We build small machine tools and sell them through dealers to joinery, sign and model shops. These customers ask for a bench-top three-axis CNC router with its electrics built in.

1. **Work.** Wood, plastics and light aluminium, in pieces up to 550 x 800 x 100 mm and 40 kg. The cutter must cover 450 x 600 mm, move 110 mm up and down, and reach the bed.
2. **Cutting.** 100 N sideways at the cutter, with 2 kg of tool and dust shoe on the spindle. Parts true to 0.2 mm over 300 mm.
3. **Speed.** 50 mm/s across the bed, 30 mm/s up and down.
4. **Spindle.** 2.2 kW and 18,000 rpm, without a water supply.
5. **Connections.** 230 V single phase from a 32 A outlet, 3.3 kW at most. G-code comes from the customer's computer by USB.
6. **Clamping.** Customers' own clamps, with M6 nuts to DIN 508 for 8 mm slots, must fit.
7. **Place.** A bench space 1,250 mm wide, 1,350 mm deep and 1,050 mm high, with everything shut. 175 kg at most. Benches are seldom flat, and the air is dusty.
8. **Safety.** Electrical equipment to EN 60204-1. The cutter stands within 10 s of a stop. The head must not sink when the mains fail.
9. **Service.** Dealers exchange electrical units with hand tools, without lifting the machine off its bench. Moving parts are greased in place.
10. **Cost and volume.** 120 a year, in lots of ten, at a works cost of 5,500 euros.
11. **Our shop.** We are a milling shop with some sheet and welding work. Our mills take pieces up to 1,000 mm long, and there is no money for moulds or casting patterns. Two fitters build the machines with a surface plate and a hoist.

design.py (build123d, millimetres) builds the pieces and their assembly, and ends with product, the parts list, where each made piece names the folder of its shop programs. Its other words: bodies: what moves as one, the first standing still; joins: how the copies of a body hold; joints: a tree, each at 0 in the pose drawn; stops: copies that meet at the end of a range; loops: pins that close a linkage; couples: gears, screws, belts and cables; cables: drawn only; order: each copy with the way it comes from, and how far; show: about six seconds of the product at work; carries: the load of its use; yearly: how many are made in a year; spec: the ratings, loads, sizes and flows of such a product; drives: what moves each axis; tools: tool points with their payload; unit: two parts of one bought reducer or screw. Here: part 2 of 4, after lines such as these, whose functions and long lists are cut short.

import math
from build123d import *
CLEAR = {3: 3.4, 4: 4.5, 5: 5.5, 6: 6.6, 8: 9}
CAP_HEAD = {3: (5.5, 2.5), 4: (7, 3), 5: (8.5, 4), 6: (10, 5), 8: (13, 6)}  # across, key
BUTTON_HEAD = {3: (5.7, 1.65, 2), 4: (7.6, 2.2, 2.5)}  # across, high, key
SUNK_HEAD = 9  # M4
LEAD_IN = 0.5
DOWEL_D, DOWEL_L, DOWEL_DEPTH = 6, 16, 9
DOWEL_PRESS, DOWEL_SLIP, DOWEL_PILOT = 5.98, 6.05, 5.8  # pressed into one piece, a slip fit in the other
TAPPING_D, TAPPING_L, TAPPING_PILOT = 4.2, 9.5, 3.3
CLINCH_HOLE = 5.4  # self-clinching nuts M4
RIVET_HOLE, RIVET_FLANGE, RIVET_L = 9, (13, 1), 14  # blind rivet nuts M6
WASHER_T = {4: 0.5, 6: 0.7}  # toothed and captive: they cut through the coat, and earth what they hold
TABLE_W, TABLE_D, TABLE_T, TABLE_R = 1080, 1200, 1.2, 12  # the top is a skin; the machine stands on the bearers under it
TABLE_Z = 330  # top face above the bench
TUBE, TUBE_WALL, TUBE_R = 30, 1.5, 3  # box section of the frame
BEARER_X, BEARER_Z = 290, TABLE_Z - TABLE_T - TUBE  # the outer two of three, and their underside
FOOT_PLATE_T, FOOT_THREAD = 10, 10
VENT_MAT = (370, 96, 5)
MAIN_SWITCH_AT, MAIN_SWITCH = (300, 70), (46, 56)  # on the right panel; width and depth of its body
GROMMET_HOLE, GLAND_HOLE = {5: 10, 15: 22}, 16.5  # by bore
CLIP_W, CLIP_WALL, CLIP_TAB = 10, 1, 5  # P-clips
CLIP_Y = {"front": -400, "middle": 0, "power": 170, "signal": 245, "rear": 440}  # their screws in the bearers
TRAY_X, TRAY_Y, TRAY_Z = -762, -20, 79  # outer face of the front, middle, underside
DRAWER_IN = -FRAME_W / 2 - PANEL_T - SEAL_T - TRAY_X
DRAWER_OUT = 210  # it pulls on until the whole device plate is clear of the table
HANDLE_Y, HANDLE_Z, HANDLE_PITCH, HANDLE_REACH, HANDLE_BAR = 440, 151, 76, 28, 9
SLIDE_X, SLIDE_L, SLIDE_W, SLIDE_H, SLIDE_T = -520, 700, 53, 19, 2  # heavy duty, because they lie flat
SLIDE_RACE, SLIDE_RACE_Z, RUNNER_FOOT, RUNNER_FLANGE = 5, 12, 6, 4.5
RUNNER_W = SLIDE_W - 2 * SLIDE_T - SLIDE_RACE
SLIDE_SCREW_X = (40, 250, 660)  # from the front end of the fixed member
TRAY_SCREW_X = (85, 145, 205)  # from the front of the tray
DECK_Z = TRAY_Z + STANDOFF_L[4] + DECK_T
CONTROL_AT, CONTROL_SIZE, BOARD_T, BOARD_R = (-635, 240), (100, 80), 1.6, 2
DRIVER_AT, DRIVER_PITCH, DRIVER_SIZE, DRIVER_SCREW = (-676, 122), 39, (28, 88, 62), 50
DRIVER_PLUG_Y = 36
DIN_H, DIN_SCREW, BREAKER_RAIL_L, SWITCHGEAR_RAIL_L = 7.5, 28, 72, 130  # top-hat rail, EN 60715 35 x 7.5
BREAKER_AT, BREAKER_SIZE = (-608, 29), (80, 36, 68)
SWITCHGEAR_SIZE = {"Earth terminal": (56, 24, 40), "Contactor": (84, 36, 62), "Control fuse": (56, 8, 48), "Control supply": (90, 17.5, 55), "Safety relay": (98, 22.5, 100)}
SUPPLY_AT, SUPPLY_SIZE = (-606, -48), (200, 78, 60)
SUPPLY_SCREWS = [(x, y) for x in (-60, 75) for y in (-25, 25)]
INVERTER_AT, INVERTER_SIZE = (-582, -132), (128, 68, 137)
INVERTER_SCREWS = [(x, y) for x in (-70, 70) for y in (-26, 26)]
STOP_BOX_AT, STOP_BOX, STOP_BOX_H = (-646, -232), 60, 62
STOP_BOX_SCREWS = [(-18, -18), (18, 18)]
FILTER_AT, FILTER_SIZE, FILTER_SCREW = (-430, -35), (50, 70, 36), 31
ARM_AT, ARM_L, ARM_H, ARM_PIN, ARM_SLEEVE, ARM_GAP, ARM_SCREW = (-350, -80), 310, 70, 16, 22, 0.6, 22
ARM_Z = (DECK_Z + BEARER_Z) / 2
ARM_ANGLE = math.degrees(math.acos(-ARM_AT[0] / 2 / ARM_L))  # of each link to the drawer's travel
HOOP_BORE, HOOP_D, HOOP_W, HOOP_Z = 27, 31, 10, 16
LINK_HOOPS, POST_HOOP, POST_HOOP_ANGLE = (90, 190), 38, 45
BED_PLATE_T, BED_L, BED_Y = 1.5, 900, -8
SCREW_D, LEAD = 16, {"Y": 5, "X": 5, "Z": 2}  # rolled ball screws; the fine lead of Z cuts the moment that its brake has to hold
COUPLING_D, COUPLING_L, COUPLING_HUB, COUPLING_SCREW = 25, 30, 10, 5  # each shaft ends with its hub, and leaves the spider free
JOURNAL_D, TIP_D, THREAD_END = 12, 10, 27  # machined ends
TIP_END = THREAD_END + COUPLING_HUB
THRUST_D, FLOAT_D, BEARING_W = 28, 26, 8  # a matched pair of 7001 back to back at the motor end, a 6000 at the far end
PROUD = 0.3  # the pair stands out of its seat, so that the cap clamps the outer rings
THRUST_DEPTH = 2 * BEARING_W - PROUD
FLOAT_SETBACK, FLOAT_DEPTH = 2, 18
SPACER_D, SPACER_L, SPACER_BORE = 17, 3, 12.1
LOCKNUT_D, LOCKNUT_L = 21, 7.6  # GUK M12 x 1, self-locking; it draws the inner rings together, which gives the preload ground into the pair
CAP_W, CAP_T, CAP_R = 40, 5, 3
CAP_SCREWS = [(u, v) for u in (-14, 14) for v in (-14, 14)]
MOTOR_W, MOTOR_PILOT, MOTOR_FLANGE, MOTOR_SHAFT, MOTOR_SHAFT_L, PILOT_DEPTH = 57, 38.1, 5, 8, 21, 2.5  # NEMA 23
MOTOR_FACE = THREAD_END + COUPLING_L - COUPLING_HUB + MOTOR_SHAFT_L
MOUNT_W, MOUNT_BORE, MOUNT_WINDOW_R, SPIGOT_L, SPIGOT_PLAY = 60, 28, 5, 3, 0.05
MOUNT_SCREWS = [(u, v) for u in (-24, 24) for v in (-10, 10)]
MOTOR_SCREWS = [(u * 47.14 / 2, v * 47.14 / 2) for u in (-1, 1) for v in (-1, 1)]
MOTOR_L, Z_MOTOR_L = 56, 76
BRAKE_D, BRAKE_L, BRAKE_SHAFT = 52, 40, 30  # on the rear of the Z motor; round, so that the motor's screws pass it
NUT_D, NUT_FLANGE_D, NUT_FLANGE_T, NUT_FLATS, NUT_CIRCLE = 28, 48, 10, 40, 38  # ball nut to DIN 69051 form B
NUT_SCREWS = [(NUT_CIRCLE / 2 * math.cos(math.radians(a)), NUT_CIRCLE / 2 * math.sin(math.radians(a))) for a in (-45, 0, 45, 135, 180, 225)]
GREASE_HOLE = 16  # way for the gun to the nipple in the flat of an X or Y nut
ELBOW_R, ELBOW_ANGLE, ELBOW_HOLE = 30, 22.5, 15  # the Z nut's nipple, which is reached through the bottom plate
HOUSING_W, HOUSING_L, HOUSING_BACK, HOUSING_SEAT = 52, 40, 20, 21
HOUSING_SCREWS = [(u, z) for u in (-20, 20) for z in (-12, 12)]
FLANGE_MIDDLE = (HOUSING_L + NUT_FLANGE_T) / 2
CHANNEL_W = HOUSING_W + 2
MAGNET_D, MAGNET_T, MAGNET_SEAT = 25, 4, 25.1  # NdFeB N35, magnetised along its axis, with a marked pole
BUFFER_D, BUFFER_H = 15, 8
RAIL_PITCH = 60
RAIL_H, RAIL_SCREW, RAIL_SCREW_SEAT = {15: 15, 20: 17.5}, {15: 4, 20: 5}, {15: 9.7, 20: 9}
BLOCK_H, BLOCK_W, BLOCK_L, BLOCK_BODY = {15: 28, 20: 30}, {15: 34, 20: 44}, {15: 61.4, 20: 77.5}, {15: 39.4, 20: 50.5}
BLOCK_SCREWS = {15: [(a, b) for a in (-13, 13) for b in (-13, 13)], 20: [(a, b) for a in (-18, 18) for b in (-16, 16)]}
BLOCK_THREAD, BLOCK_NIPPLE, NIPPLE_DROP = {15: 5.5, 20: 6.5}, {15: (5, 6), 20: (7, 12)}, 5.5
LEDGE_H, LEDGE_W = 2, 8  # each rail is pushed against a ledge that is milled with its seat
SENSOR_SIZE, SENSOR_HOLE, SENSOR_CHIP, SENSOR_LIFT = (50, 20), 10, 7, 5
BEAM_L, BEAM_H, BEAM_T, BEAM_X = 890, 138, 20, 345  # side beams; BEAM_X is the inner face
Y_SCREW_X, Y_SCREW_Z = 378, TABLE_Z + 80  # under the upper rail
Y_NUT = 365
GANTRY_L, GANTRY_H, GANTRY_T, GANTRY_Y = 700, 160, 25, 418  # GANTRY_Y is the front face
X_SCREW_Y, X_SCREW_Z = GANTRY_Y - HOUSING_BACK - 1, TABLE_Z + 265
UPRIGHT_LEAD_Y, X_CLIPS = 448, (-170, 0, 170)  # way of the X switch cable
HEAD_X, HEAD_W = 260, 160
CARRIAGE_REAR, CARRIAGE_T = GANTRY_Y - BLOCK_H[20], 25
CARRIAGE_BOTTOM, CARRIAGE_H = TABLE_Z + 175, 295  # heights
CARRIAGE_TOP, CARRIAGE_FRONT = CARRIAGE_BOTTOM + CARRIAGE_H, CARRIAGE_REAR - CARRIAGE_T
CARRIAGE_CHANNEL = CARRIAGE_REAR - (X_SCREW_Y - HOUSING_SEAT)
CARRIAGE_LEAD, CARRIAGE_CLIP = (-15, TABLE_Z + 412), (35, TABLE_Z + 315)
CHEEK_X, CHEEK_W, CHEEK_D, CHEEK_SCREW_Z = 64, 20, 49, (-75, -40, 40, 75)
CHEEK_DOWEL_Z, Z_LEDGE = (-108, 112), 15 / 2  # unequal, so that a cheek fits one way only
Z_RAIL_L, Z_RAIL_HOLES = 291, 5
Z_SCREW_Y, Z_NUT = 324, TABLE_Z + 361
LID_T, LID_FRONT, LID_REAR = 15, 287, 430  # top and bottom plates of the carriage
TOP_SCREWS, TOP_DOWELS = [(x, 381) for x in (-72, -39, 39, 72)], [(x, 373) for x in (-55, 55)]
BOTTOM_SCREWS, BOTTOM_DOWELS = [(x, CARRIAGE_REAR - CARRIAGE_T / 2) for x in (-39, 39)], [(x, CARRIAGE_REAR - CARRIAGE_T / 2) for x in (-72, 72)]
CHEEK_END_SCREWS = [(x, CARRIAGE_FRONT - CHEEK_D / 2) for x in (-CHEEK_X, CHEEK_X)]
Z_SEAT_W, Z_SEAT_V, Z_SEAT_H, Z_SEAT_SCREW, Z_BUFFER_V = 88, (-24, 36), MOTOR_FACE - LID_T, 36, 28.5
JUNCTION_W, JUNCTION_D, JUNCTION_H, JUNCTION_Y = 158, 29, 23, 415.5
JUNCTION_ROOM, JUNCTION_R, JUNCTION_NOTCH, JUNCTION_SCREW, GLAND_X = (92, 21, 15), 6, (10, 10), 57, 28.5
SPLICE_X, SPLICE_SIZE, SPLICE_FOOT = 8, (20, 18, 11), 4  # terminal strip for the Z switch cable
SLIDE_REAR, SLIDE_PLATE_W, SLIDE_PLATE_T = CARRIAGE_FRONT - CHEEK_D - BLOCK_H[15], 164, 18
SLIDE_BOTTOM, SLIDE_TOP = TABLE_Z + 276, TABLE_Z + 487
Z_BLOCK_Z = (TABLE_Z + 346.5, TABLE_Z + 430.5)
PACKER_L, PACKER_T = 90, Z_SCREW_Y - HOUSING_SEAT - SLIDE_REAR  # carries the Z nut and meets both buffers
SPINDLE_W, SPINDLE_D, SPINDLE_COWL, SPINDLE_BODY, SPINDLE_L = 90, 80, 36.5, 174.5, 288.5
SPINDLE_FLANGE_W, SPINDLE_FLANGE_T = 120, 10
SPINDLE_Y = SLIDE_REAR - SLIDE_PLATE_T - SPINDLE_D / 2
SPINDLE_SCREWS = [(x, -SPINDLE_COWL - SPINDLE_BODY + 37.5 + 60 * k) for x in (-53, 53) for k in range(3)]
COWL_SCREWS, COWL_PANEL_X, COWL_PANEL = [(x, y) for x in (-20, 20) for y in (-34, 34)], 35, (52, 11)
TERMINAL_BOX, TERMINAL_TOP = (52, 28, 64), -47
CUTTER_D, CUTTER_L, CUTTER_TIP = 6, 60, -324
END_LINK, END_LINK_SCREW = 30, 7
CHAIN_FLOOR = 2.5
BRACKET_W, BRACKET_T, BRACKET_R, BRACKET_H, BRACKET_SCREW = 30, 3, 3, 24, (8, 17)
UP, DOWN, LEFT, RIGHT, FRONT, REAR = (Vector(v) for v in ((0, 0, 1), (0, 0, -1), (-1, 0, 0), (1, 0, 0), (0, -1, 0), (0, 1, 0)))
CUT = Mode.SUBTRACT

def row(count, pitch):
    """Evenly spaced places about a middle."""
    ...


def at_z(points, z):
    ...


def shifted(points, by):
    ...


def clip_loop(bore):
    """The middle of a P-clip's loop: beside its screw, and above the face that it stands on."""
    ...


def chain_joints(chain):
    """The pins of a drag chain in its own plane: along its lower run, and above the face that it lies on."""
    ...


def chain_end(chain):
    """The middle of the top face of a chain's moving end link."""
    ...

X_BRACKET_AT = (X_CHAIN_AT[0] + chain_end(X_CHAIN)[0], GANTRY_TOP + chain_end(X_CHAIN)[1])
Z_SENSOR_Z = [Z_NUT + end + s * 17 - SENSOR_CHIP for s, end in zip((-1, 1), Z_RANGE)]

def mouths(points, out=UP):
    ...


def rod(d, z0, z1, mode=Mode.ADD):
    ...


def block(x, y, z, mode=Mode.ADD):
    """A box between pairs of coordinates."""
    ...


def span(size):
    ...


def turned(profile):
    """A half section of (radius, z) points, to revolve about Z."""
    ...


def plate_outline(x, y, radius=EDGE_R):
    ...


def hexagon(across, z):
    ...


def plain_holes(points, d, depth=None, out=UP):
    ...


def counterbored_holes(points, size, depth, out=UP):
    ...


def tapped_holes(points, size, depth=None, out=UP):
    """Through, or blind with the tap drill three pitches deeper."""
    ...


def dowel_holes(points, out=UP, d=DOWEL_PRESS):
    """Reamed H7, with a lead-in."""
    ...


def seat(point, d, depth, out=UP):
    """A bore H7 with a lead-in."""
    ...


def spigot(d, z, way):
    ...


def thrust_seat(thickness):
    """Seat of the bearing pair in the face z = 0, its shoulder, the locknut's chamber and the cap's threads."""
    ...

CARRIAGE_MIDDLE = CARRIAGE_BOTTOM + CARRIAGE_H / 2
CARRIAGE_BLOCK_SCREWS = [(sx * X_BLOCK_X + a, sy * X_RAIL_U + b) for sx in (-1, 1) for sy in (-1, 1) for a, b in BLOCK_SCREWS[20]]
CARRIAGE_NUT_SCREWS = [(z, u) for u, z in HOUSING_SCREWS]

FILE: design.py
CARRIAGE_BRACKET_SCREWS = [(X_BRACKET_AT[0] + s * BRACKET_SCREW[0] - HEAD_X, X_BRACKET_AT[1] + BRACKET_SCREW[1] - X_SCREW_Z) for s in (-1, 1)]
CARRIAGE_CHEEK_DOWELS = [(s * CHEEK_X, CARRIAGE_MIDDLE + z - X_SCREW_Z) for s in (-1, 1) for z in CHEEK_DOWEL_Z]
SLIDE_BLOCK_SCREWS = [(s * CHEEK_X + a, z - Z_NUT + b) for s in (-1, 1) for z in Z_BLOCK_Z for a, b in BLOCK_SCREWS[15]]


def make_carriage_plate():
    """x to the right, y up from the X screw's axis, z to the front from the rear face."""
    bottom, top = CARRIAGE_BOTTOM - X_SCREW_Z, CARRIAGE_TOP - X_SCREW_Z
    with BuildPart() as plate:
        extrude(plate_outline(span(HEAD_W), (bottom, top)), CARRIAGE_T)
        block(span(HEAD_W), span(CHANNEL_W), (0, CARRIAGE_CHANNEL), CUT)
        counterbored_holes(at_z(CARRIAGE_BLOCK_SCREWS, CARRIAGE_T), 5, 10)
        counterbored_holes(at_z(CARRIAGE_NUT_SCREWS, CARRIAGE_T), 5, 6)
        tapped_holes([(s * CHEEK_X, CARRIAGE_MIDDLE + z - X_SCREW_Z, CARRIAGE_T) for s in (-1, 1) for z in CHEEK_SCREW_Z], 5)
        dowel_holes(at_z(CARRIAGE_CHEEK_DOWELS, CARRIAGE_T))
        plain_holes([(-FLANGE_MIDDLE, 0, 0)], GREASE_HOLE)
        tapped_holes([(s * SENSOR_HOLE, z - X_SCREW_Z, CARRIAGE_T) for z in Z_SENSOR_Z for s in (-1, 1)], 3, 7)
        tapped_holes([(CARRIAGE_CLIP[0], CARRIAGE_CLIP[1] - X_SCREW_Z, CARRIAGE_T)], 4, 8)
        tapped_holes(at_z(CARRIAGE_BRACKET_SCREWS, 0), 4, 10, DOWN)
        plain_holes([(CARRIAGE_LEAD[0], CARRIAGE_LEAD[1] - X_SCREW_Z, 0)], CLEAR[8])  # way for the Z switch cable
        for level, out, screws, dowels in ((top, REAR, TOP_SCREWS, TOP_DOWELS), (bottom, FRONT, BOTTOM_SCREWS, BOTTOM_DOWELS)):
            tapped_holes([(x, level, CARRIAGE_REAR - y) for x, y in screws], 6, 17, out)
            dowel_holes([(x, level, CARRIAGE_REAR - y) for x, y in dowels], out)
    return plate.part


def make_cheek():
    with BuildPart() as cheek:
        extrude(plate_outline(span(CARRIAGE_H), span(CHEEK_W)), CHEEK_D + LEDGE_H)
        block(span(CARRIAGE_H), (-CHEEK_W / 2, Z_LEDGE), (CHEEK_D, CHEEK_D + LEDGE_H), CUT)
        dowel_holes([(x, 0, 0) for x in CHEEK_DOWEL_Z], DOWN, DOWEL_SLIP)
        counterbored_holes([(x, 0, CHEEK_D) for x in CHEEK_SCREW_Z], 5, 9)
        tapped_holes([(x, 0, CHEEK_D) for x in row(Z_RAIL_HOLES, RAIL_PITCH)], 4, 12)
        for end in (LEFT, RIGHT):
            tapped_holes([(end.X * CARRIAGE_H / 2, 0, CHEEK_D / 2)], 6, 17, end)
    return cheek.part


def on_lid(points, z):
    return at_z(shifted(points, (0, -Z_SCREW_Y)), z)


def make_top_plate():
    with BuildPart() as plate:
        extrude(plate_outline(span(HEAD_W), (LID_FRONT - Z_SCREW_Y, LID_REAR - Z_SCREW_Y)), LID_T)
        seat((0, 0, LID_T), MOTOR_PILOT, LID_T)
        seat((0, 0, 0), MOTOR_PILOT, PILOT_DEPTH, DOWN)
        tapped_holes(at_z(MOTOR_SCREWS, LID_T), 5)
        plain_holes(on_lid(TOP_SCREWS, 0) + [(s * Z_SEAT_SCREW, 0, 0) for s in (-1, 1)], CLEAR[6])
        dowel_holes(on_lid(TOP_DOWELS, 0), DOWN, DOWEL_SLIP)
        tapped_holes(on_lid([(s * JUNCTION_SCREW, JUNCTION_Y) for s in (-1, 1)], LID_T), 6)
        tapped_holes(on_lid([(SPLICE_X, JUNCTION_Y)], LID_T), 3, 8)
        plain_holes(on_lid([(CARRIAGE_LEAD[0], JUNCTION_Y - 4)], 0), CLEAR[8])  # way for the Z switch cable
    return plate.part


def make_bottom_plate():
    with BuildPart() as plate:
        extrude(plate_outline(span(HEAD_W), (LID_FRONT - Z_SCREW_Y, CARRIAGE_REAR - Z_SCREW_Y)), LID_T)
        seat((0, 0, LID_T), FLOAT_D, LID_T)
        counterbored_holes(on_lid(BOTTOM_SCREWS + CHEEK_END_SCREWS, 0), 6, 7, DOWN)
        dowel_holes(on_lid(BOTTOM_DOWELS, LID_T), UP, DOWEL_SLIP)
        tapped_holes([(0, -Z_BUFFER_V, LID_T)], 4, 10)
        plain_holes(at_z(NUT_SCREWS, 0), CLEAR[6])  # ways for the key to the ball nut's screws
        with PolarLocations(ELBOW_R, 1, -ELBOW_ANGLE):
            Hole(ELBOW_HOLE / 2)
    return plate.part


def make_z_bearing_block():
    with BuildPart() as piece:
        extrude(plate_outline(span(Z_SEAT_W), Z_SEAT_V), Z_SEAT_H)
        spigot(MOTOR_PILOT, Z_SEAT_H, 1)
        thrust_seat(Z_SEAT_H + SPIGOT_L)
        tapped_holes([(s * Z_SEAT_SCREW, 0, Z_SEAT_H) for s in (-1, 1)], 6, 17)
        tapped_holes([(0, Z_BUFFER_V, 0)], 4, 10, DOWN)
        plain_holes([(0, Z_SEAT_V[1], THREAD_END + COUPLING_SCREW)], CLEAR[8], Z_SEAT_V[1], REAR)  # way to the coupling's set screw
    return piece.part


def make_junction_block():
    with BuildPart() as piece:
        extrude(plate_outline(span(JUNCTION_W), span(JUNCTION_D)), JUNCTION_H)
        extrude(plate_outline(span(JUNCTION_ROOM[0]), span(JUNCTION_ROOM[1]), JUNCTION_R), JUNCTION_ROOM[2], mode=CUT)
        block([x - GLAND_X for x in span(JUNCTION_NOTCH[0])], (-JUNCTION_D / 2, 0), (0, JUNCTION_NOTCH[1]), CUT)  # outlet of the Z motor's lead
        tapped_holes([(s * GLAND_X, 0, JUNCTION_H) for s in (-1, 1)], 12)
        plain_holes([(s * JUNCTION_SCREW, 0, 0) for s in (-1, 1)], CLEAR[6])
    return piece.part


def make_slide_plate():
    """x to the right, y up from the Z nut, z to the front from the rear face."""
    with BuildPart() as plate:
        extrude(plate_outline(span(SLIDE_PLATE_W), (SLIDE_BOTTOM - Z_NUT, SLIDE_TOP - Z_NUT)), SLIDE_PLATE_T)
        counterbored_holes(at_z(SLIDE_BLOCK_SCREWS, SLIDE_PLATE_T), 4, 6)
        counterbored_holes(at_z(HOUSING_SCREWS, SLIDE_PLATE_T), 5, 8)
        tapped_holes([(x, SLIDE_TOP + z - Z_NUT, SLIDE_PLATE_T) for x, z in SPINDLE_SCREWS], 6)
    return plate.part


def make_nut_packer():
    with BuildPart() as packer:
        extrude(plate_outline(span(HOUSING_W), span(PACKER_L)), PACKER_T)
        plain_holes(at_z(HOUSING_SCREWS, 0), CLEAR[5])
    return packer.part


# ================================================================ Bought: guides and screw drives

def rail_section(size, play=0.0):
    w, h, waist = size / 2 + play, RAIL_H[size] + play, size / 8
    half = [(w, 0), (w, 0.27 * h), (w - waist, 0.4 * h), (w - waist, 0.6 * h), (w, 0.73 * h), (w, 0.9 * h), (w - 0.1 * h, h)]
    return Face(Wire.make_polygon([(0, y, z) for y, z in half] + [(0, -y, z) for y, z in half[::-1]]))


def make_rail(size, length, holes, from_below=False):
    with BuildPart() as rail:
        extrude(rail_section(size), length / 2, both=True)
        if from_below:
            plain_holes([(x, 0, 0) for x in row(holes, RAIL_PITCH)], 5, 8, DOWN)
        else:
            with Locations(*[(x, 0, RAIL_H[size]) for x in row(holes, RAIL_PITCH)]):
                CounterBoreHole(CLEAR[RAIL_SCREW[size]] / 2, size / 4 + (0 if size == 15 else -0.25), RAIL_H[size] - RAIL_SCREW_SEAT[size])
    return rail.part


def make_guide_block(size, side_nipple=False):
    """Steel body between two end seals, with a grease nipple in the seal at +x."""
    with BuildPart() as guide:
        block(span(BLOCK_BODY[size]), span(BLOCK_W[size]), (4.5, BLOCK_H[size]))
        block(span(BLOCK_L[size]), span(BLOCK_W[size] - 1), (4.5, BLOCK_H[size] - 1))
        extrude(rail_section(size, 0.03), BLOCK_L[size], both=True, mode=CUT)
        x, y, out = (BLOCK_L[size] / 2 - 5.5, BLOCK_W[size] / 2 - 0.5, REAR) if side_nipple else (BLOCK_L[size] / 2, 0, RIGHT)
        with mouths([(x, y, BLOCK_H[size] - NIPPLE_DROP)], out):
            rod(BLOCK_NIPPLE[size][0], 0, BLOCK_NIPPLE[size][1])
        plain_holes(at_z(BLOCK_SCREWS[size], BLOCK_H[size]), RAIL_SCREW[size], BLOCK_THREAD[size])
    return guide.part


def make_ball_screw(between, lead, extra=0):
    """between: the clear length from plate to plate."""
    r, shoulder, tip = SCREW_D / 2, -between - FLOAT_SETBACK, TIP_END + extra
    groove = shoulder - BEARING_W
    track = [p for z in range(-10, -between + 10, -lead) for p in ((r, z), (r - 0.28 * lead, z - 0.34 * lead), (r, z - 0.68 * lead))]  # the ball track as rings
    motor_end = [(0, tip), (TIP_D / 2 - LEAD_IN, tip), (TIP_D / 2, tip - LEAD_IN), (TIP_D / 2, THREAD_END), (JOURNAL_D / 2 - LEAD_IN, THREAD_END),
                 (JOURNAL_D / 2, THREAD_END - LEAD_IN), (JOURNAL_D / 2, -PROUD), (r, -PROUD)]
    far_end = [(r, shoulder + 1), (r - 1, shoulder), (TIP_D / 2, shoulder), (TIP_D / 2, groove), (4, groove), (4, groove - 1.05), (TIP_D / 2, groove - 1.05),
               (TIP_D / 2, groove - 3.5), (TIP_D / 2 - LEAD_IN, groove - 4), (0, groove - 4)]
    with BuildPart() as screw:
        revolve(turned(motor_end + track + far_end), Axis.Z)
        block(span(TIP_D), (TIP_D / 2 - 0.5, TIP_D), (tip - COUPLING_HUB, tip), CUT)  # flat for the set screw
    return screw.part


def make_ball_nut(elbow=False):
    """Its grease port is an M6 thread in a flat, or an elbow nipple on the rim."""
    with BuildPart() as nut:
        with BuildSketch():
            Circle(NUT_FLANGE_D / 2)
            Rectangle(NUT_FLANGE_D, NUT_FLATS, mode=Mode.INTERSECT)
        extrude(amount=NUT_FLANGE_T)
        rod(NUT_D - 0.04, -32, 0)
        Hole(SCREW_D / 2 + 0.03)
        plain_holes(at_z(NUT_SCREWS, 0), CLEAR[5])
        if elbow:
            with PolarLocations(ELBOW_R, 1, ELBOW_ANGLE):
                block((NUT_FLANGE_D / 2 - 1 - ELBOW_R, 4), span(8), (1, NUT_FLANGE_T - 1))
                rod(6.5, 1, 19)
        else:
            plain_holes([(0, NUT_FLATS / 2, NUT_FLANGE_T / 2)], 6, 7, REAR)
    return nut.part


def make_grease_nipple():
    with BuildPart() as nipple:
        revolve(turned([(0, -5), (3, -5), (3, 3), (2.2, 4), (2.2, 5.5), (3.25, 7), (3.25, 8), (2, 10), (0, 10)]), Axis.Z)
        extrude(hexagon(7, 0), 3)
    return nipple.part


def make_ring(bore, outside, width=BEARING_W):
    with BuildPart() as ring:
        rod(outside, 0, width)
        Hole(bore / 2)
    return ring.part


def make_outer_ring(bore, outside):
    """With its balls and shields."""
    with BuildPart() as ring:
        rod(outside, 0, BEARING_W)
        Hole(bore / 2)
        with Locations((0, 0, 0), (0, 0, BEARING_W)):
            Cylinder(outside / 2 - 2.2, 0.6, mode=CUT)
    return ring.part


def make_coupling():
    """Jaw coupling: two hubs and a spider, with a set screw in each hub."""
    with BuildPart() as coupling:
        rod(COUPLING_D, 0, COUPLING_L)
        with BuildSketch(Plane.XY.offset(COUPLING_HUB)):
            with PolarLocations(COUPLING_D / 2, 4, 45):
                Rectangle(2, 4)
        extrude(amount=COUPLING_L - 2 * COUPLING_HUB, mode=CUT)
        rod(TIP_D, 0, COUPLING_HUB + 0.5, CUT)
        rod(MOTOR_SHAFT, COUPLING_L - COUPLING_HUB - 0.5, COUPLING_L, CUT)
        plain_holes([(0, COUPLING_D / 2, z) for z in (COUPLING_SCREW, COUPLING_L - COUPLING_SCREW)], 4, COUPLING_D / 2, REAR)
    return coupling.part


def make_stepper(length):
    """Case and stator; the lead leaves at +x."""
    with BuildPart() as motor:
        extrude(plate_outline(span(MOTOR_W), span(MOTOR_W), 4), MOTOR_FLANGE)
        with BuildSketch(Plane.XY.offset(MOTOR_FLANGE)) as body:
            Rectangle(MOTOR_W, MOTOR_W)
            chamfer(body.vertices(), 11)
            with Locations(*MOTOR_SCREWS):
                Circle(5.5, mode=CUT)
        extrude(amount=length - MOTOR_FLANGE)
        for z in (12, length - 12):  # seams between the end bells and the laminations
            with BuildSketch(Plane.XY.offset(z)):
                Rectangle(MOTOR_W, MOTOR_W)
                Rectangle(MOTOR_W - 1, MOTOR_W - 1, mode=CUT)
            extrude(amount=0.6, mode=CUT)
        rod(MOTOR_PILOT - SPIGOT_PLAY, -1.6, 0)
        block((MOTOR_W / 2 - 1, MOTOR_W / 2 + 4), span(14), (length - 10.5, length - 1.5))
        rod(35, 11, length - 11, CUT)
        Hole(MOTOR_SHAFT / 2 + 0.03)
        plain_holes(at_z(MOTOR_SCREWS, 0), 5.5)
        with Locations((0, 0, length)), PolarLocations(22.5, 4, 30):  # tie screws
            Hole(2.5, 1)
    return motor.part


def make_stepper_rotor(length, rear_shaft=0):
    with BuildPart() as rotor:
        rod(MOTOR_SHAFT, -MOTOR_SHAFT_L, length + rear_shaft)
        rod(34.6, 11.05, length - 11.05)
        block(span(MOTOR_SHAFT), (MOTOR_SHAFT / 2 - 0.5, MOTOR_SHAFT), (-MOTOR_SHAFT_L, -5), CUT)
    return rotor.part


def make_motor_brake():
    """Spring-applied; it grips the motor's rear shaft when its coil has no current."""
    with BuildPart() as brake:
        rod(BRAKE_D, 0, BRAKE_L)
        rod(MOTOR_SHAFT + 0.06, 0, BRAKE_SHAFT + 2, CUT)
    return brake.part


def make_buffer():
    with BuildPart() as buffer:
        rod(BUFFER_D, 0, BUFFER_H)
        fillet(buffer.edges().sort_by(Axis.Z)[-1], 1.5)
        rod(4, -8, 0)
    return buffer.part


def chain_band(joints, stretch, low, high):
    """The side view of a stretch of chain between two distances from its pins, positive toward the inside of the loop."""
    pins = [Vector(x, 0, z) for x, z in joints]
    ways = [(b - a).normalized() for a, b in zip(pins, pins[1:])]
    mitres = [(a + b) / (1 + a.dot(b)) for a, b in zip(ways[:1] + ways, ways + ways[-1:])]
    side = lambda d: [p + Vector(-m.Z, 0, m.X) * d for p, m in zip(pins, mitres)][stretch]
    return Face(Wire.make_polygon(side(low) + side(high)[::-1]))


def make_drag_chain(chain, moving):
    """The run that lies still, or the bend and the upper run that travel. Links are closed on the outside of the loop
    and barred on the inside; the end links are open, with two countersunk holes."""
    joints, h, w = chain_joints(chain), chain["h"] / 2, chain["w"] / 2
    headings = [0, *chain["headings"], 180]
    stretch = slice(headings.count(0), None) if moving else slice(headings.count(0) + 1)
    pins = [Location((x, 0, z), (0, -(a + b) / 2, 0)) for (x, z), a, b in zip(joints[1:], headings, headings[1:])]
    with BuildPart() as links:
        extrude(chain_band(joints, stretch, -h, h), w, both=True)
        extrude(chain_band(joints, stretch, CHAIN_FLOOR - h, h - 2), w - chain["wall"], both=True, mode=CUT)
        with Locations(*pins):
            block(span(0.35 * chain["pitch"]), span(2 * (w - chain["wall"])), (0, h + 2), CUT)  # gaps between the cross bars
            block(span(1), span(2 * w), (-h - 2, 0.8 - h), CUT)  # seams between the links
            with mouths([(0, w, 0), (0, -w, 0)], REAR):
                Cylinder(h / 3, 1.6, mode=CUT)  # pivots
        (x, z), inward = (chain_end(chain), DOWN) if moving else ((END_LINK / 2, 0), UP)
        block((x - END_LINK / 2, x + END_LINK / 2), span(2 * (w - chain["wall"])), (z + inward.Z * h, z + inward.Z * 2 * h), CUT)
        with mouths([(x + s * END_LINK_SCREW, 0, z + inward.Z * CHAIN_FLOOR) for s in (-1, 1)], inward):
            CounterSinkHole(CLEAR[4] / 2, SUNK_HEAD / 2, CHAIN_FLOOR, 90)
    return links.part


# ================================================================ Bought: spindle

def make_spindle_body():
    bottom = -SPINDLE_COWL - SPINDLE_BODY
    with BuildPart() as body:
        with BuildSketch(Plane.XY.offset(bottom)):
            RectangleRounded(SPINDLE_W, SPINDLE_D, 4)
            with Locations((0, (SPINDLE_D - SPINDLE_FLANGE_T) / 2)):
                Rectangle(SPINDLE_FLANGE_W, SPINDLE_FLANGE_T)
            with GridLocations(SPINDLE_W, 30, 2, 2):
                Rectangle(2, 2, mode=CUT)
            with GridLocations(SPINDLE_W - 18, SPINDLE_D - 18, 2, 2):  # ducts for the cooling air
                Circle(5, mode=CUT)
        extrude(amount=SPINDLE_BODY)
        rod(76, bottom - 8, bottom)
        rod(75, bottom - 43, bottom - 8)
        rod(48, bottom - 48.5, bottom - 43)
        rod(41, bottom + 25, -SPINDLE_COWL - 25, CUT)
        Hole(12.53)
        plain_holes([(x, SPINDLE_D / 2, z) for x, z in SPINDLE_SCREWS], CLEAR[6], out=REAR)
        plain_holes(at_z(COWL_SCREWS, -SPINDLE_COWL), 4, 12)
    return body.part


def make_spindle_cowl():
    with BuildPart() as cowl:
        for z, less in ((-SPINDLE_COWL, 0), (0, 2)):
            with BuildSketch(Plane.XY.offset(z)):
                RectangleRounded(SPINDLE_W - less, SPINDLE_D - less, 4 - less)
        loft()
        extrude(Pos(0, 0, -SPINDLE_COWL) * plate_outline(span(SPINDLE_W - 6), span(SPINDLE_D - 6), 2), SPINDLE_COWL - 3, mode=CUT)
        with Locations(*COWL_SCREWS):
            rod(8, -SPINDLE_COWL, -1)
        with BuildSketch():  # grille of eight spokes in a sunk ring
            Circle(23)
            Circle(7, mode=CUT)
            with PolarLocations(15, 8):
                Rectangle(20, 3.5, mode=CUT)
        extrude(amount=-3, mode=CUT)
        with BuildSketch():
            Circle(27)
            Circle(25.5, mode=CUT)
            with GridLocations(2 * COWL_PANEL_X, 0, 2, 1):  # sunk panels for the maker's plates
                SlotOverall(*COWL_PANEL, rotation=90)
        extrude(amount=-0.8, mode=CUT)
        Hole(2.5)
        plain_holes(at_z(COWL_SCREWS, 0), CLEAR[4])
    return cowl.part


def make_spindle_terminal_box():
    w, d, h = TERMINAL_BOX
    with BuildPart() as box:
        extrude(plate_outline(span(w), (-d, 0), 2), -h)
        block(span(w + 16), (-4, 0), (-h - 4, 4))
        with mouths([(s * (w / 2 + 4), -4, z) for s in (-1, 1) for z in (-2, 2 - h)], FRONT):  # heads of its own screws
            rod(6, 0, 2.5)
            block(span(0.8), span(6), (1.5, 2.5), CUT)
        block(span(w - 6), (3 - d, 0), (3 - h, -8), CUT)
        plain_holes([(0, -d / 2 - 2, 0)], 16, 9)
    return box.part


def make_spindle_rotor():
    """Shaft with cage rotor and fan; its nose has the 16 degree ER20 taper and an M25 x 1.5 thread."""
    with BuildPart() as rotor:
        rod(25, -SPINDLE_L, -12)
        rod(40.4, -SPINDLE_COWL - SPINDLE_BODY + 25.05, -SPINDLE_COWL - 25.05)
        with BuildSketch(Plane.XY.offset(-30)):
            with PolarLocations(21, 8, 22.5):
                Rectangle(20, 1.5)
        extrude(amount=18)
        with Locations((0, 0, -SPINDLE_L)):
            rod(14, 0, 42, CUT)
            Cone(10, 7, 21.3, align=(Align.CENTER, Align.CENTER, Align.MIN), mode=CUT)
            with GridLocations(25, 0, 2, 1):
                block(span(4), span(25), (17, 27), CUT)  # spanner flats
    return rotor.part


def make_collet():
    """ER20, DIN 6499."""
    with BuildPart() as collet:
        revolve(turned([(CUTTER_D / 2, 21.3), (7, 21.3), (10.5, -3.55), (10.5, -5), (7.5, -10.2), (CUTTER_D / 2, -10.2)]), Axis.Z)
        with PolarLocations(7, 4, 45):
            block(span(10), span(0.6), (-10.2, 17), CUT)
    return collet.part


def make_collet_nut():
    with BuildPart() as nut:
        rod(34, 0, 12)
        extrude(hexagon(30, 0), -10.2)
        revolve(turned([(0, 12), (12.5, 12), (12.5, -1.5), (10.5, -1.5), (10.5, -5), (7.5, -10.2), (0, -10.2)]), Axis.Z, mode=CUT)
    return nut.part


def make_cutter():
    with BuildPart() as cutter:
        rod(CUTTER_D, 0, CUTTER_L)
        with PolarLocations(0, 2):
            block((0, CUTTER_D), (0.6, CUTTER_D), (0, 22), CUT)  # two straight flutes
    return cutter.part


# ================================================================ Bought: cabinet fittings and electrics

def make_foot():
    with BuildPart() as foot:
        revolve(turned([(0, 0), (20, 0), (20, 5), (9, 9), (FOOT_THREAD / 2, 9), (FOOT_THREAD / 2, 45), (0, 45)]), Axis.Z)
        extrude(hexagon(14, 9), 4)
    return foot.part


def make_slide_track():
    with BuildPart() as track:
        block((0, SLIDE_L), span(SLIDE_W), (0, SLIDE_H - SLIDE_T))
        block((0, SLIDE_L), span(SLIDE_W - 2 * SLIDE_T), (SLIDE_T, SLIDE_H), CUT)
        with Locations((0, 0, SLIDE_RACE_Z)), GridLocations(0, RUNNER_W, 1, 2):
            block((0, SLIDE_L), span(SLIDE_RACE), span(SLIDE_RACE))  # ball races
        with Locations((SLIDE_L - 5, 0), (SLIDE_L - 20 - DRAWER_IN - DRAWER_OUT, 0)):
            block((0, 5), (9, 14), (SLIDE_T, RUNNER_FOOT - 1))  # stops
        plain_holes([(x, 0, 0) for x in SLIDE_SCREW_X], 4.8)
    return track.part


SLIDE_SETBACK = SLIDE_X - DRAWER_IN - TRAY_X


def make_slide_runner():
    with BuildPart() as runner:
        block((0, SLIDE_L), span(RUNNER_W), (RUNNER_FOOT, SLIDE_H))
        block((0, SLIDE_L), span(RUNNER_W - 2 * RUNNER_FLANGE), (RUNNER_FOOT, SLIDE_H - SLIDE_T), CUT)
        with Locations((0, 0, SLIDE_RACE_Z)), GridLocations(0, RUNNER_W, 1, 2):
            block((0, SLIDE_L), span(SLIDE_RACE + 0.1), span(SLIDE_RACE + 0.1), CUT)
        block((SLIDE_L - 15, SLIDE_L - 5), (9, 14), (SLIDE_T + 0.5, SLIDE_H - SLIDE_T))
        plain_holes([(x - SLIDE_SETBACK, 0, 0) for x in TRAY_SCREW_X], CLEAR[5])
        plain_holes([(x + DRAWER_IN, 0, 0) for x in SLIDE_SCREW_X[:2]], 10)
    return runner.part


def hoops():
    """A pair of cable hoops, one above the other, in the plane x = 0."""
    with BuildSketch(Plane.YZ) as rings:
        with GridLocations(0, 2 * HOOP_Z, 1, 2):
            Circle(HOOP_D / 2)
            Circle(HOOP_BORE / 2, mode=CUT)
    return rings.sketch


def make_arm_post():
    """z = 0 is the middle of the link that turns on it."""
    foot, collar, reach = DECK_Z - ARM_Z, -ARM_H / 2, POST_HOOP + HOOP_BORE / 2 + 1
    outrigger = Rot(0, 0, -POST_HOOP_ANGLE)
    with BuildPart() as post:
        extrude(Pos(0, 0, foot) * plate_outline(span(TUBE - 6), span(2 * ARM_SCREW + 14), 3), 2)
        rod(ARM_PIN, foot, ARM_H / 2 + 2)
        rod(ARM_SLEEVE, collar - 8, collar)
        rod(ARM_SLEEVE, ARM_H / 2 + 0.2, ARM_H / 2 + 2)
        with Locations(outrigger):
            block(span(HOOP_W), (-reach - 3, 0), (collar - 8, collar - 5))
            block(span(HOOP_W), (-reach - 3, -reach), (collar - 8, HOOP_Z + 5))
        extrude(outrigger * Pos(0, -POST_HOOP) * hoops(), HOOP_W / 2, both=True)
        plain_holes([(0, s * ARM_SCREW, foot) for s in (-1, 1)], CLEAR[4], 2, DOWN)
    return post.part


def make_arm_link():
    """From its sleeve along x to its half of the elbow."""
    with BuildPart() as link:
        block((0, ARM_L - ARM_SLEEVE / 2 - 2), span(2), span(ARM_H))
        block((0, ARM_L), span(2), (-ARM_H / 2, -ARM_GAP / 2))
        rod(ARM_SLEEVE, -ARM_H / 2, ARM_H / 2)
        with Locations((ARM_L, 0)):
            rod(ARM_SLEEVE, -ARM_H / 2, -ARM_GAP / 2)
        plain_holes([(0, 0, 0), (ARM_L, 0, 0)], ARM_PIN + 0.1)
        for x in LINK_HOOPS:
            extrude(Pos(x, -HOOP_D / 2) * hoops(), HOOP_W / 2, both=True)
    return link.part


def make_arm_pin():
    with BuildPart() as pin:
        rod(ARM_PIN, *span(ARM_H))
        for s in (-1, 1):
            rod(ARM_SLEEVE, s * ARM_H / 2, s * (ARM_H / 2 + 2))
    return pin.part


def make_handle():
    with BuildPart() as handle:
        with BuildSketch(Plane.XZ) as bow:
            Rectangle(HANDLE_PITCH + HANDLE_BAR, HANDLE_REACH, align=(Align.CENTER, Align.MIN))
            fillet(bow.vertices().group_by(Axis.Y)[-1], 5)
            Rectangle(HANDLE_PITCH - HANDLE_BAR, HANDLE_REACH - HANDLE_BAR, align=(Align.CENTER, Align.MIN), mode=CUT)
        extrude(amount=6, both=True)
        plain_holes([(s * HANDLE_PITCH / 2, 0, 0) for s in (-1, 1)], 4, 12, DOWN)
    return handle.part


def make_vent_mat():
    w, h, t = VENT_MAT
    with BuildPart() as mat:
        extrude(plate_outline(span(w), span(h), 3), t)
    return mat.part


def make_grommet(bore):
    """For sheet up to 1.5 mm; its groove starts at z = 0."""
    r, lip, t = GROMMET_HOLE[bore] / 2, GROMMET_HOLE[bore] / 2 + 0.6, BED_PLATE_T
    with BuildPart() as grommet:
        revolve(turned([(bore / 2, -3), (r - 0.5, -3), (lip, -1.5), (lip, 0), (r, 0), (r, t), (r + 2.5, t), (r + 2.5, t + 1), (r, t + 2), (bore / 2, t + 2)]), Axis.Z)
    return grommet.part

def make_clip(bore):
    """The loop lies along x."""
    beside, high = clip_loop(bore)
    with BuildPart() as clip:
        with BuildSketch(Plane.YZ):
            with Locations((-CLIP_TAB, 0)):
                Rectangle(CLIP_TAB + beside, 2 * CLIP_WALL, align=Align.MIN)
            with Locations((beside, high)):
                Circle(high)
                Circle(bore / 2, mode=CUT)
        extrude(amount=CLIP_W / 2, both=True)
        Hole(CLEAR[4] / 2)
    return clip.part


def make_driver():
    w, l, h = DRIVER_SIZE
    with BuildPart() as driver:
        block(span(w), span(l), (0, h))
        block(span(w), span(2 * DRIVER_SCREW + 10), (0, 2))
        with Locations((w / 2, 0, h / 2 + 1)), Locations(*[(0, 0, z) for z in row(9, 6)]):
            Box(12, l, 3.5, mode=CUT)  # cooling fins
        plain_holes([(0, s * DRIVER_SCREW, 0) for s in (-1, 1)], CLEAR[4])
        with GridLocations(0, 2 * DRIVER_PLUG_Y, 1, 2):
            block(span(24), span(9), (h - 2, h), CUT)  # sockets
    return driver.part


def make_driver_plug():
    with BuildPart() as plug:
        block(span(24), span(9), (-2, 11))
        with Locations((0, 0, 11)), GridLocations(3.81, 0, 6, 1):
            Hole(1.3, 2)
    return plug.part


def make_din_rail(length):
    with BuildPart() as rail:
        half = [(13.5, 0), (13.5, DIN_H - 1), (17.5, DIN_H - 1), (17.5, DIN_H), (12.5, DIN_H), (12.5, 1)]
        with BuildSketch(Plane.XZ):
            Polygon(*half, *[(-x, z) for x, z in half[::-1]], align=None)
        extrude(amount=length / 2, both=True)
        plain_holes([(0, s * DIN_SCREW, 0) for s in (-1, 1)], CLEAR[4])
    return rail.part


def rail_device(length, width, height, poles):
    """A modular housing to DIN 43880 that clips on the rail; z = 0 is the rail's top."""
    with BuildPart() as device:
        block(span(length), span(width), (-5, 0.68 * height))
        block(span(45), span(width), (0, height))
        block(span(35), span(width), (-1, 0), CUT)
        block(span(32), span(width), (-5, 0), CUT)
        with Locations((0, 0, 0.68 * height)), GridLocations(length - 16, width / poles, 2, poles):
            Hole(min(3.5, width / poles / 2 - 1), 4)  # terminal screws
    return device.part


def make_breaker():
    with BuildPart() as breaker:
        add(rail_device(*BREAKER_SIZE, 2))
        block(span(BREAKER_SIZE[0]), span(0.6), (BREAKER_SIZE[2] - 1, BREAKER_SIZE[2]), CUT)
        block((2, 10), span(BREAKER_SIZE[1] - 6), (BREAKER_SIZE[2] - 1, BREAKER_SIZE[2] + 8))  # toggle
    return breaker.part


def make_switchgear(name, poles):
    return rail_device(*SWITCHGEAR_SIZE[name], poles)


def make_power_supply():
    l, w, h = SUPPLY_SIZE
    with BuildPart() as supply:
        block(span(l), span(w), (0, h))
        block((l / 2 - 14, l / 2), span(w - 4), (22, h), CUT)  # step over the terminal strip
        block((-l / 2 + 1, l / 2 - 15), span(w - 2), (h - 12, h - 1), CUT)
        with BuildSketch(Plane.XY.offset(h)):  # perforation over the fan
            with Locations(*[(7 * (i + j / 2) - 4, 6 * j) for j in range(-5, 6) for i in range(-5, 6) if abs(i + j) <= 5]):
                Circle(2.2)
        extrude(amount=-1, mode=CUT)
        with Locations((l / 2 - 7, 0, 22)), GridLocations(0, 9.5, 1, 7):
            Hole(3, 2)
        plain_holes(at_z(SUPPLY_SCREWS, 0), 4, 8, DOWN)
    return supply.part


def make_inverter():
    l, w, h = INVERTER_SIZE
    with BuildPart() as inverter:
        extrude(plate_outline(span(l), span(w), 3), h)
        chamfer(inverter.edges().group_by(Axis.Z)[-1], 2)
        block(span(l + 24), span(w - 4), (0, 2))
        with GridLocations(0, 7, 1, 8):
            block(span(l), span(4), (8, 40), CUT)  # air ways of the heat sink
        block((-l / 2 + 6, -l / 2 + 52), span(w - 12), (h - 3, h), CUT)  # pocket of the keypad
        plain_holes(at_z(INVERTER_SCREWS, 0), CLEAR[4])
    return inverter.part


def make_keypad():
    with BuildPart() as keypad:
        block(span(46), span(INVERTER_SIZE[1] - 12), (-3, 1))
        block((-19, -8), (-24, 12), (0.5, 1), CUT)  # display
        with Locations((-13, 19)):
            rod(9, 1, 8)  # speed knob
        with Locations((8, 0, 1)), GridLocations(11, 12, 2, 4):
            Box(7, 9, 3)
    return keypad.part


def make_stop_box():
    with BuildPart() as box:
        extrude(plate_outline(span(STOP_BOX), span(STOP_BOX), 5), STOP_BOX_H)
        fillet(box.edges().group_by(Axis.Z)[-1], 2)
        with Locations((0, 0, STOP_BOX_H)), GridLocations(STOP_BOX - 15, STOP_BOX - 15, 2, 2):
            Hole(2.8, 6)  # lid screws
        rod(30, STOP_BOX_H, STOP_BOX_H + 8)
        rod(16, STOP_BOX_H, STOP_BOX_H + 8, CUT)
        plain_holes(at_z(STOP_BOX_SCREWS, 0), 4, 10, DOWN)
    return box.part


def make_mushroom():
    with BuildPart() as button:
        rod(16, 0, 16)
        rod(31, 16, 28)
        fillet(button.edges().sort_by(Axis.Z)[-1], 6)
    return button.part


def make_panel_button(head, height):
    """Head of a 22 mm control unit; z = 0 is the panel's face."""
    with BuildPart() as button:
        rod(29, 0, 5)
        rod(18, 5, height - 6)
        rod(head, height - 6, height)
        fillet(button.edges().sort_by(Axis.Z)[-1], 3)
        rod(22, -12, 0)
    return button.part


def make_contact_block():
    """Ring nut and contacts behind the panel."""
    with BuildPart() as contacts:
        rod(30, -14, 0)
        block(span(20), span(30), (-42, -14))
        rod(22, -13, 0, CUT)
    return contacts.part


def make_main_switch_knob():
    """Rotary handle on its plate, for a 22 mm hole; z = 0 is the panel's face."""
    with BuildPart() as knob:
        extrude(plate_outline(span(MAIN_SWITCH[0] + 2), span(MAIN_SWITCH[0] + 2), 4), 4)
        rod(40, 4, 12)
        extrude(plate_outline(span(10), span(40), 3), 26)
        plain_holes([(0, 12, 19)], 7, out=RIGHT)  # for a padlock
        rod(22, -12, 0)
    return knob.part


def make_main_switch():
    """Ring nut and contacts behind the panel."""
    width, depth = MAIN_SWITCH
    with BuildPart() as contacts:
        rod(30, -14, 0)
        block(span(width), span(width), (-depth, -14))
        rod(22, -13, 0, CUT)
        with Locations((0, 0, -depth)), GridLocations(width - 14, 14, 2, 2):
            Cylinder(3.5, 8, mode=CUT)  # terminal screws
    return contacts.part


def make_terminal_strip():
    w, l, h = SPLICE_SIZE
    with BuildPart() as strip:
        block(span(w), span(l), (0, h))
        with Locations((0, 0, h)):
            CounterBoreHole(CLEAR[3] / 2, 3, h - SPLICE_FOOT)
            with GridLocations(w - 7, l / 3, 2, 3):
                Hole(1.8, 3)  # terminal screws
    return strip.part


def make_filter():
    w, l, h = FILTER_SIZE
    with BuildPart() as can:
        extrude(plate_outline(span(w), span(l), 3), h)
        block(span(2 * FILTER_SCREW + 10), span(20), (0, 2))
        plain_holes([(s * FILTER_SCREW, 0, 0) for s in (-1, 1)], CLEAR[4])
    return can.part


def make_panel_socket(hole, screw, mouth):
    """It is fixed from behind the panel; z = 0 is the panel's inner face."""
    with BuildPart() as socket:
        extrude(plate_outline(span(2 * screw + 9), span(hole[1] + 4), 3), -6)
        extrude(Pos(0, 0, -28) * plate_outline(span(hole[0] - 1), span(hole[1] - 1)), 30)
        block(span(mouth[0]), span(mouth[1]), (-14, 2), CUT)
        plain_holes([(s * screw, 0, 0) for s in (-1, 1)], 3)
    return socket.part


def make_gland(size):
    across, length, bore = {12: (15, 22, 6.5), 16: (19, 25, 10)}[size]
    with BuildPart() as gland:
        revolve(turned([(0, -8), (size / 2, -8), (size / 2, 5.5), (across / 2, 5.5), (across / 2, length - 4), (size / 2 - 0.4, length), (0, length)]), Axis.Z)
        extrude(hexagon(across, 0), 3.5)
        extrude(hexagon(across, 5.5), length - 11.5)
        Hole(bore / 2)
    return gland.part


# ================================================================ Bought: fasteners

def shank(d, length):
    return [(0, -length), (0.38 * d, -length), (d / 2, 0.12 * d - length), (d / 2, 0)]


def make_cap_screw(d, length):
    across, key = CAP_HEAD[d]
    with BuildPart() as screw:
        revolve(turned(shank(d, length) + [(across / 2, 0), (across / 2, 0.9 * d), (0.45 * across, d), (0, d)]), Axis.Z)
        extrude(hexagon(key, d), -0.55 * d, mode=CUT)
    return screw.part


def make_button_screw(d, length):
    across, high, key = BUTTON_HEAD[d]
    with BuildPart() as screw:
        revolve(turned(shank(d, length) + [(across / 2, 0), (across / 2, 0.2 * high), (0.38 * across, 0.7 * high), (0.22 * across, high), (0, high)]), Axis.Z)
        extrude(hexagon(key, high), -0.6 * high, mode=CUT)
    return screw.part


def make_countersunk_screw(d, length):
    with BuildPart() as screw:
        revolve(turned(shank(d, length)[:-1] + [(d / 2, (d - SUNK_HEAD) / 2), (SUNK_HEAD / 2, 0), (0, 0)]), Axis.Z)
        extrude(hexagon(2.5, 0), -1.5, mode=CUT)
    return screw.part


def make_stud():
    with BuildPart() as stud:
        rod(4, 0, 12)
        chamfer(stud.edges().sort_by(Axis.Z)[-1], 0.5)
    return stud.part


def make_set_screw():
    with BuildPart() as screw:
        revolve(turned(shank(4, 6) + [(0, 0)]), Axis.Z)
        extrude(hexagon(2, 0), -2.3, mode=CUT)
    return screw.part


def make_tapping_screw():
    with BuildPart() as screw:
        revolve(turned([(0, -TAPPING_L), (0.4, -TAPPING_L), (TAPPING_D / 2, -6.1), (TAPPING_D / 2, 0), (4, 0), (4, 2), (2.6, 3.4), (0, 3.4)]), Axis.Z)
        with Locations((0, 0, 3.4)), PolarLocations(0, 2, angular_range=180):
            Box(4, 0.9, 3, mode=CUT)
    return screw.part


def on_washer(fastener, d, across):
    """A screw or nut with a captive toothed washer; z = 0 is the face that bears on the work."""
    size = round(d)
    with BuildPart() as both:
        rod(across, 0, WASHER_T[size])
        Hole(d / 2)
        add(Pos(0, 0, WASHER_T[size]) * fastener)
    return both.part


def make_rivet_nut():
    """z = 0 is the face under its flange; the bulge that holds it is not drawn"""
    with BuildPart() as nut:
        rod(RIVET_FLANGE[0], 0, RIVET_FLANGE[1])
        rod(RIVET_HOLE, -RIVET_L, 0)
        Hole(3)
    return nut.part


def make_board_spacer():
    with BuildPart() as spacer:
        extrude(hexagon(5, 0), SENSOR_LIFT)
        rod(3, -5, 0)
        rod(3, 0.8, SENSOR_LIFT, CUT)
    return spacer.part


def make_nut(d, across, high):
    with BuildPart() as nut:
        extrude(hexagon(across, 0), high)
        Hole(d / 2)
    return nut.part


def make_stop_nut():
    """M4 with a nylon insert."""
    with BuildPart() as nut:
        extrude(hexagon(7, 0), 3.2)
        rod(6.4, 3.2, 5)
        Hole(2)
    return nut.part


def make_screw_locknut():
    with BuildPart() as nut:
        rod(LOCKNUT_D, 0, LOCKNUT_L - 2)
        rod(LOCKNUT_D - 3, 0, LOCKNUT_L)
        with PolarLocations(LOCKNUT_D / 2, 4):
            block(span(3), span(3), (0, LOCKNUT_L - 2), CUT)  # slots for the socket
        Hole(JOURNAL_D / 2)
    return nut.part


def make_clinch_nut():
    with BuildPart() as nut:
        rod(7.9, 0, 2)
        rod(CLINCH_HOLE, -0.9, 0)
        Hole(2)
    return nut.part


def make_pin(d, length, edge):
    with BuildPart() as pin:
        rod(d, 0, length)
        chamfer(pin.edges().filter_by(GeomType.CIRCLE), edge)
    return pin.part


def make_e_clip():
    with BuildPart() as clip:
        rod(16, 0, 1)
        Hole(4)
        block((0, 8), span(6.8), (0, 1), CUT)
    return clip.part


# ================================================================ Where each copy sits, in the order of assembly

# Every screw on the three axes and the spindle is set with medium-strength thread-locker, which is not listed as a join
# Self-clinching nuts, studs and standoffs go into the bare sheet before it is coated, and hold by a head and an undercut.

PLACES, BODIES, JOINS = {}, {"frame": []}, []


def frame_at(origin, z_dir=UP, x_dir=None):
    return Plane(origin=origin, z_dir=z_dir, x_dir=x_dir or (RIGHT if abs(Vector(z_dir).X) < 0.5 else REAR))


def inside(plane, x=0, y=0, z=0, turn=0):
    """A place in the coordinates of a plane."""
    return plane.location * Location((x, y, z), (0, 0, turn))


def place(piece, body, places):
    names = []
    for where in places if isinstance(places, list) else [places]:
        PLACES.setdefault(piece, []).append(where.location if isinstance(where, Plane) else where)
        names.append(f"{piece}-{len(PLACES[piece])}")
    BODIES.setdefault(body, []).extend(names)
    return names


def join(kind, these, those):
    JOINS.extend([a, b, kind] for a in these for b in those)


def plain(vector):
    return [round(v, 3) + 0.0 for v in vector]


class Steps(list):
    """Steps of assembly at one bench."""

    def put(self, names, way=None, travel=60):
        """way: where it comes from, or a list of straight moves from its place outward."""
        how = {} if way is None else {"path": [plain(move) for move in way]} if isinstance(way, list) else {"from": plain(way), "travel": travel}
        self.append({"put": names, **how})
        return names

    def fit(self, piece, body, places, way=None, travel=60):
        return self.put(place(piece, body, places), way, travel)

    def fasten(self, piece, body, plane, points, out=UP, travel=60):
        """Screws, pins or nuts at points of a plane; out is the way that their heads face in it."""
        way = plane.from_local_coords(out) - plane.origin
        return self.fit(piece, body, [frame_at(plane.from_local_coords(p), way) for p in points], way, travel)

    def unit(self, name, steps, way, travel=60):
        self.append({"group": name, "steps": steps})
        self.put(["@" + name], way, travel)


def dowel(steps, body, plane, points, z, out, into):
    join("press", steps.fasten("Dowel pin", body, plane, at_z(points, z - out.Z * DOWEL_L / 2), out, 25), into)


def bearing(steps, kind, body, rotor, where, way, travel):
    inner, outer = place(f"{kind} inner ring", rotor, where), place(f"{kind} outer ring", body, where)
    steps.put(inner + outer, way, travel)
    return inner, outer


def thrust_bearings(steps, body, rotor, axis):
    for k in (1, 0):
        bearing(steps, "Thrust bearing", body, rotor, inside(axis, z=k * BEARING_W - PROUD), -axis.z_dir, 30)
    steps.fit("Bearing cap", body, inside(axis, z=-CAP_T - PROUD), -axis.z_dir, 20)
    steps.fasten("Button screw M4x12", body, axis, at_z(CAP_SCREWS, -CAP_T - PROUD), DOWN, 20)


def ball_screw(steps, name, rotor, mover, axis, between, way, flat=0):
    """Screw, nut, housing and floating bearing go into the thrust bearings as one, and are locked there. The housing is still loose on its nut."""
    bench, nut = Steps(), nut_frame(name, axis)
    screw = place(f"{name} ball screw", rotor, inside(axis, turn=flat))
    bench.put(screw + place(f"{name} ball nut", mover, inside(nut, z=HOUSING_L / 2)))
    housing = bench.fit("Nut housing", mover, nut, -nut.z_dir, 200)
    # The south pole faces out on Y and Z, the north pole on X, whose boards turn their backs to it. A board's LED shows that the pole is right.
    join("glue", bench.fasten("Magnet", mover, nut, [(0, MAGNET_T - HOUSING_BACK, 0)], FRONT, 15), housing)
    far = -between - FLOAT_SETBACK - BEARING_W
    bearing(bench, "Floating bearing", BODY_OF_AXIS[name], rotor, inside(axis, z=far), -axis.z_dir, 25)
    join("snap", bench.fit("Retaining clip", rotor, inside(axis, z=far - 1), -axis.x_dir, 20), screw)
    steps.unit(rotor, bench, way)
    steps.fit("Bearing spacer", rotor, inside(axis, z=THRUST_DEPTH), axis.z_dir, 80)
    steps.fit("Screw locknut", rotor, inside(axis, z=THRUST_DEPTH + SPACER_L), axis.z_dir, 80)


def nut_frame(name, axis):
    """The middle of a nut housing, with z toward the nut's flange, which faces the long end of the parked axis."""
    along, turn = {"Y": (Y_NUT - BEAM_L / 2, 180), "X": (-GANTRY_L / 2 - HEAD_X, 0), "Z": (Z_NUT - axis.origin.Z, 180)}[name]
    return Plane(inside(axis, z=along) * Rot(0, turn, 0))


def fix_nut(steps, name, mover, axis):
    """With the housing bolted down and the nut close to a bearing, where the screw centres it."""
    nut = nut_frame(name, axis)
    steps.fit("Cap screw M5x20", mover, [inside(nut, *at, HOUSING_L / 2 + NUT_FLANGE_T) for at in NUT_SCREWS], [nut.z_dir * 85, nut.y_dir * 100])
    if name != "Z":
        steps.fasten("Grease nipple", mover, nut, [(0, NUT_FLATS / 2, FLANGE_MIDDLE)], REAR, 35)


def motor_mount(steps, piece, mount, body, foot):
    steps.fit(piece, body, foot, foot.z_dir, 40)
    steps.fasten(f"Cap screw M4x{mount['grip'] + 10}", body, foot, at_z(MOUNT_SCREWS, mount["grip"]))


def coupling(steps, rotor, hub, on_motor=False):
    """hub: the plane of the screw's shoulder, with y toward the shafts' flats."""
    steps.fit("Coupling", rotor, hub, -hub.z_dir if on_motor else hub.z_dir, 60)
    set_screw(steps, rotor, hub, on_motor)


def set_screw(steps, rotor, hub, on_motor):
    shaft, z = (MOTOR_SHAFT, COUPLING_L - COUPLING_SCREW) if on_motor else (TIP_D, COUPLING_SCREW)
    steps.fasten("Set screw M4x6", rotor, hub, [(0, shaft / 2 + 5.5, z)], REAR, 40)


def motor(steps, kind, body, rotor, hub, lead, brings_coupling=False):
    """lead: how far the case is turned from the shafts' flats."""
    bench, face = Steps(), MOTOR_FACE - THREAD_END
    brake = place("Z motor brake", body, inside(hub, z=face + Z_MOTOR_L)) if kind == "Stepper 76" else []
    bench.put(place(kind, body, inside(hub, z=face, turn=lead)) + place(kind + " rotor", rotor, inside(hub, z=face)) + brake)
    if brings_coupling:
        coupling(bench, rotor, hub, on_motor=True)
    steps.unit(rotor + " motor", bench, hub.z_dir, 60)
    steps.fasten("Cap screw M5x16", body, hub, at_z(MOTOR_SCREWS, face + MOTOR_FLANGE), UP, 95)
    set_screw(steps, rotor, hub, not brings_coupling)


def switch_board(steps, body, plane, way=None):
    """plane: the face that it stands on, y toward the Hall switch."""
    holes = [(s * SENSOR_HOLE, 0) for s in (-1, 1)]
    steps.fasten("Board spacer", body, plane, at_z(holes, 0), UP, 30)
    steps.fit("Switch board", body, inside(plane, z=SENSOR_LIFT), way or plane.z_dir, 30)
    steps.fasten("Cap screw M3x5", body, plane, at_z(holes, SENSOR_LIFT + BOARD_T), UP, 30)


def clip(steps, body, name, screw):
    bore, plane = CLIPS[name]
    steps.fit(f"Cable clip {bore}", body, plane, plane.z_dir, 20)
    steps.fasten(screw, body, plane, [(0, 0, 2 * CLIP_WALL)], UP, 20)


WORLD = Plane.XY
BODY_OF_AXIS = {"Y": "frame", "X": "gantry", "Z": "carriage"}
Y_AXES = {s: frame_at((s * Y_SCREW_X, BEAM_L / 2, Y_SCREW_Z), REAR, UP * s) for s in (-1, 1)}
X_AXIS = frame_at((-GANTRY_L / 2, X_SCREW_Y, X_SCREW_Z), LEFT, DOWN)
Z_AXIS = frame_at((HEAD_X, Z_SCREW_Y, CARRIAGE_TOP - Z_SEAT_H), UP, LEFT)
SPINDLE = frame_at((HEAD_X, SPINDLE_Y, SLIDE_TOP))
HAND = {-1: "left", 1: "right"}
UNDER_TABLE = TABLE_Z - TABLE_T
ARM_POST, ARM_LINK = Plane(Location((*ARM_AT, ARM_Z))), Plane(Location((*ARM_AT, ARM_Z), (0, 0, -ARM_ANGLE)))  # at the drawer's end
ARM_ELBOW, ARM_FLIP = ARM_LINK.from_local_coords((ARM_L, 0, 0)), Location((ARM_AT[0], 0, 2 * ARM_Z), (0, 180, 0))  # the cabinet's half is the same, turned over

# Cable clips: bore and place, with x the way that the cables run from the drawer
FRAME_CLIPS = {name: (bore, frame_at((k * BEARER_X, CLIP_Y[hole], BEARER_Z), DOWN, way)) for name, bore, k, hole, way in (
    ("power", 18, -1, "power", LEFT), ("signal", 12, -1, "signal", LEFT), ("mains", 12, 1, "power", RIGHT), ("middle", 12, 0, "signal", REAR), ("rear right", 12, 1, "rear", RIGHT),
    ("left side", 12, -1, "middle", FRONT), ("left front", 12, -1, "front", FRONT), ("right side", 3, 1, "middle", FRONT), ("right front", 3, 1, "front", FRONT))}
GANTRY_CLIPS = {f"gantry {k}": (3, frame_at((x, GANTRY_Y + GANTRY_T, X_SCREW_Z + clip_loop(3)[0]), REAR)) for k, x in enumerate(X_CLIPS)}
CLIPS = FRAME_CLIPS | GANTRY_CLIPS | {"carriage": (3, frame_at((HEAD_X + CARRIAGE_CLIP[0], CARRIAGE_FRONT, CARRIAGE_CLIP[1]), FRONT, DOWN))}
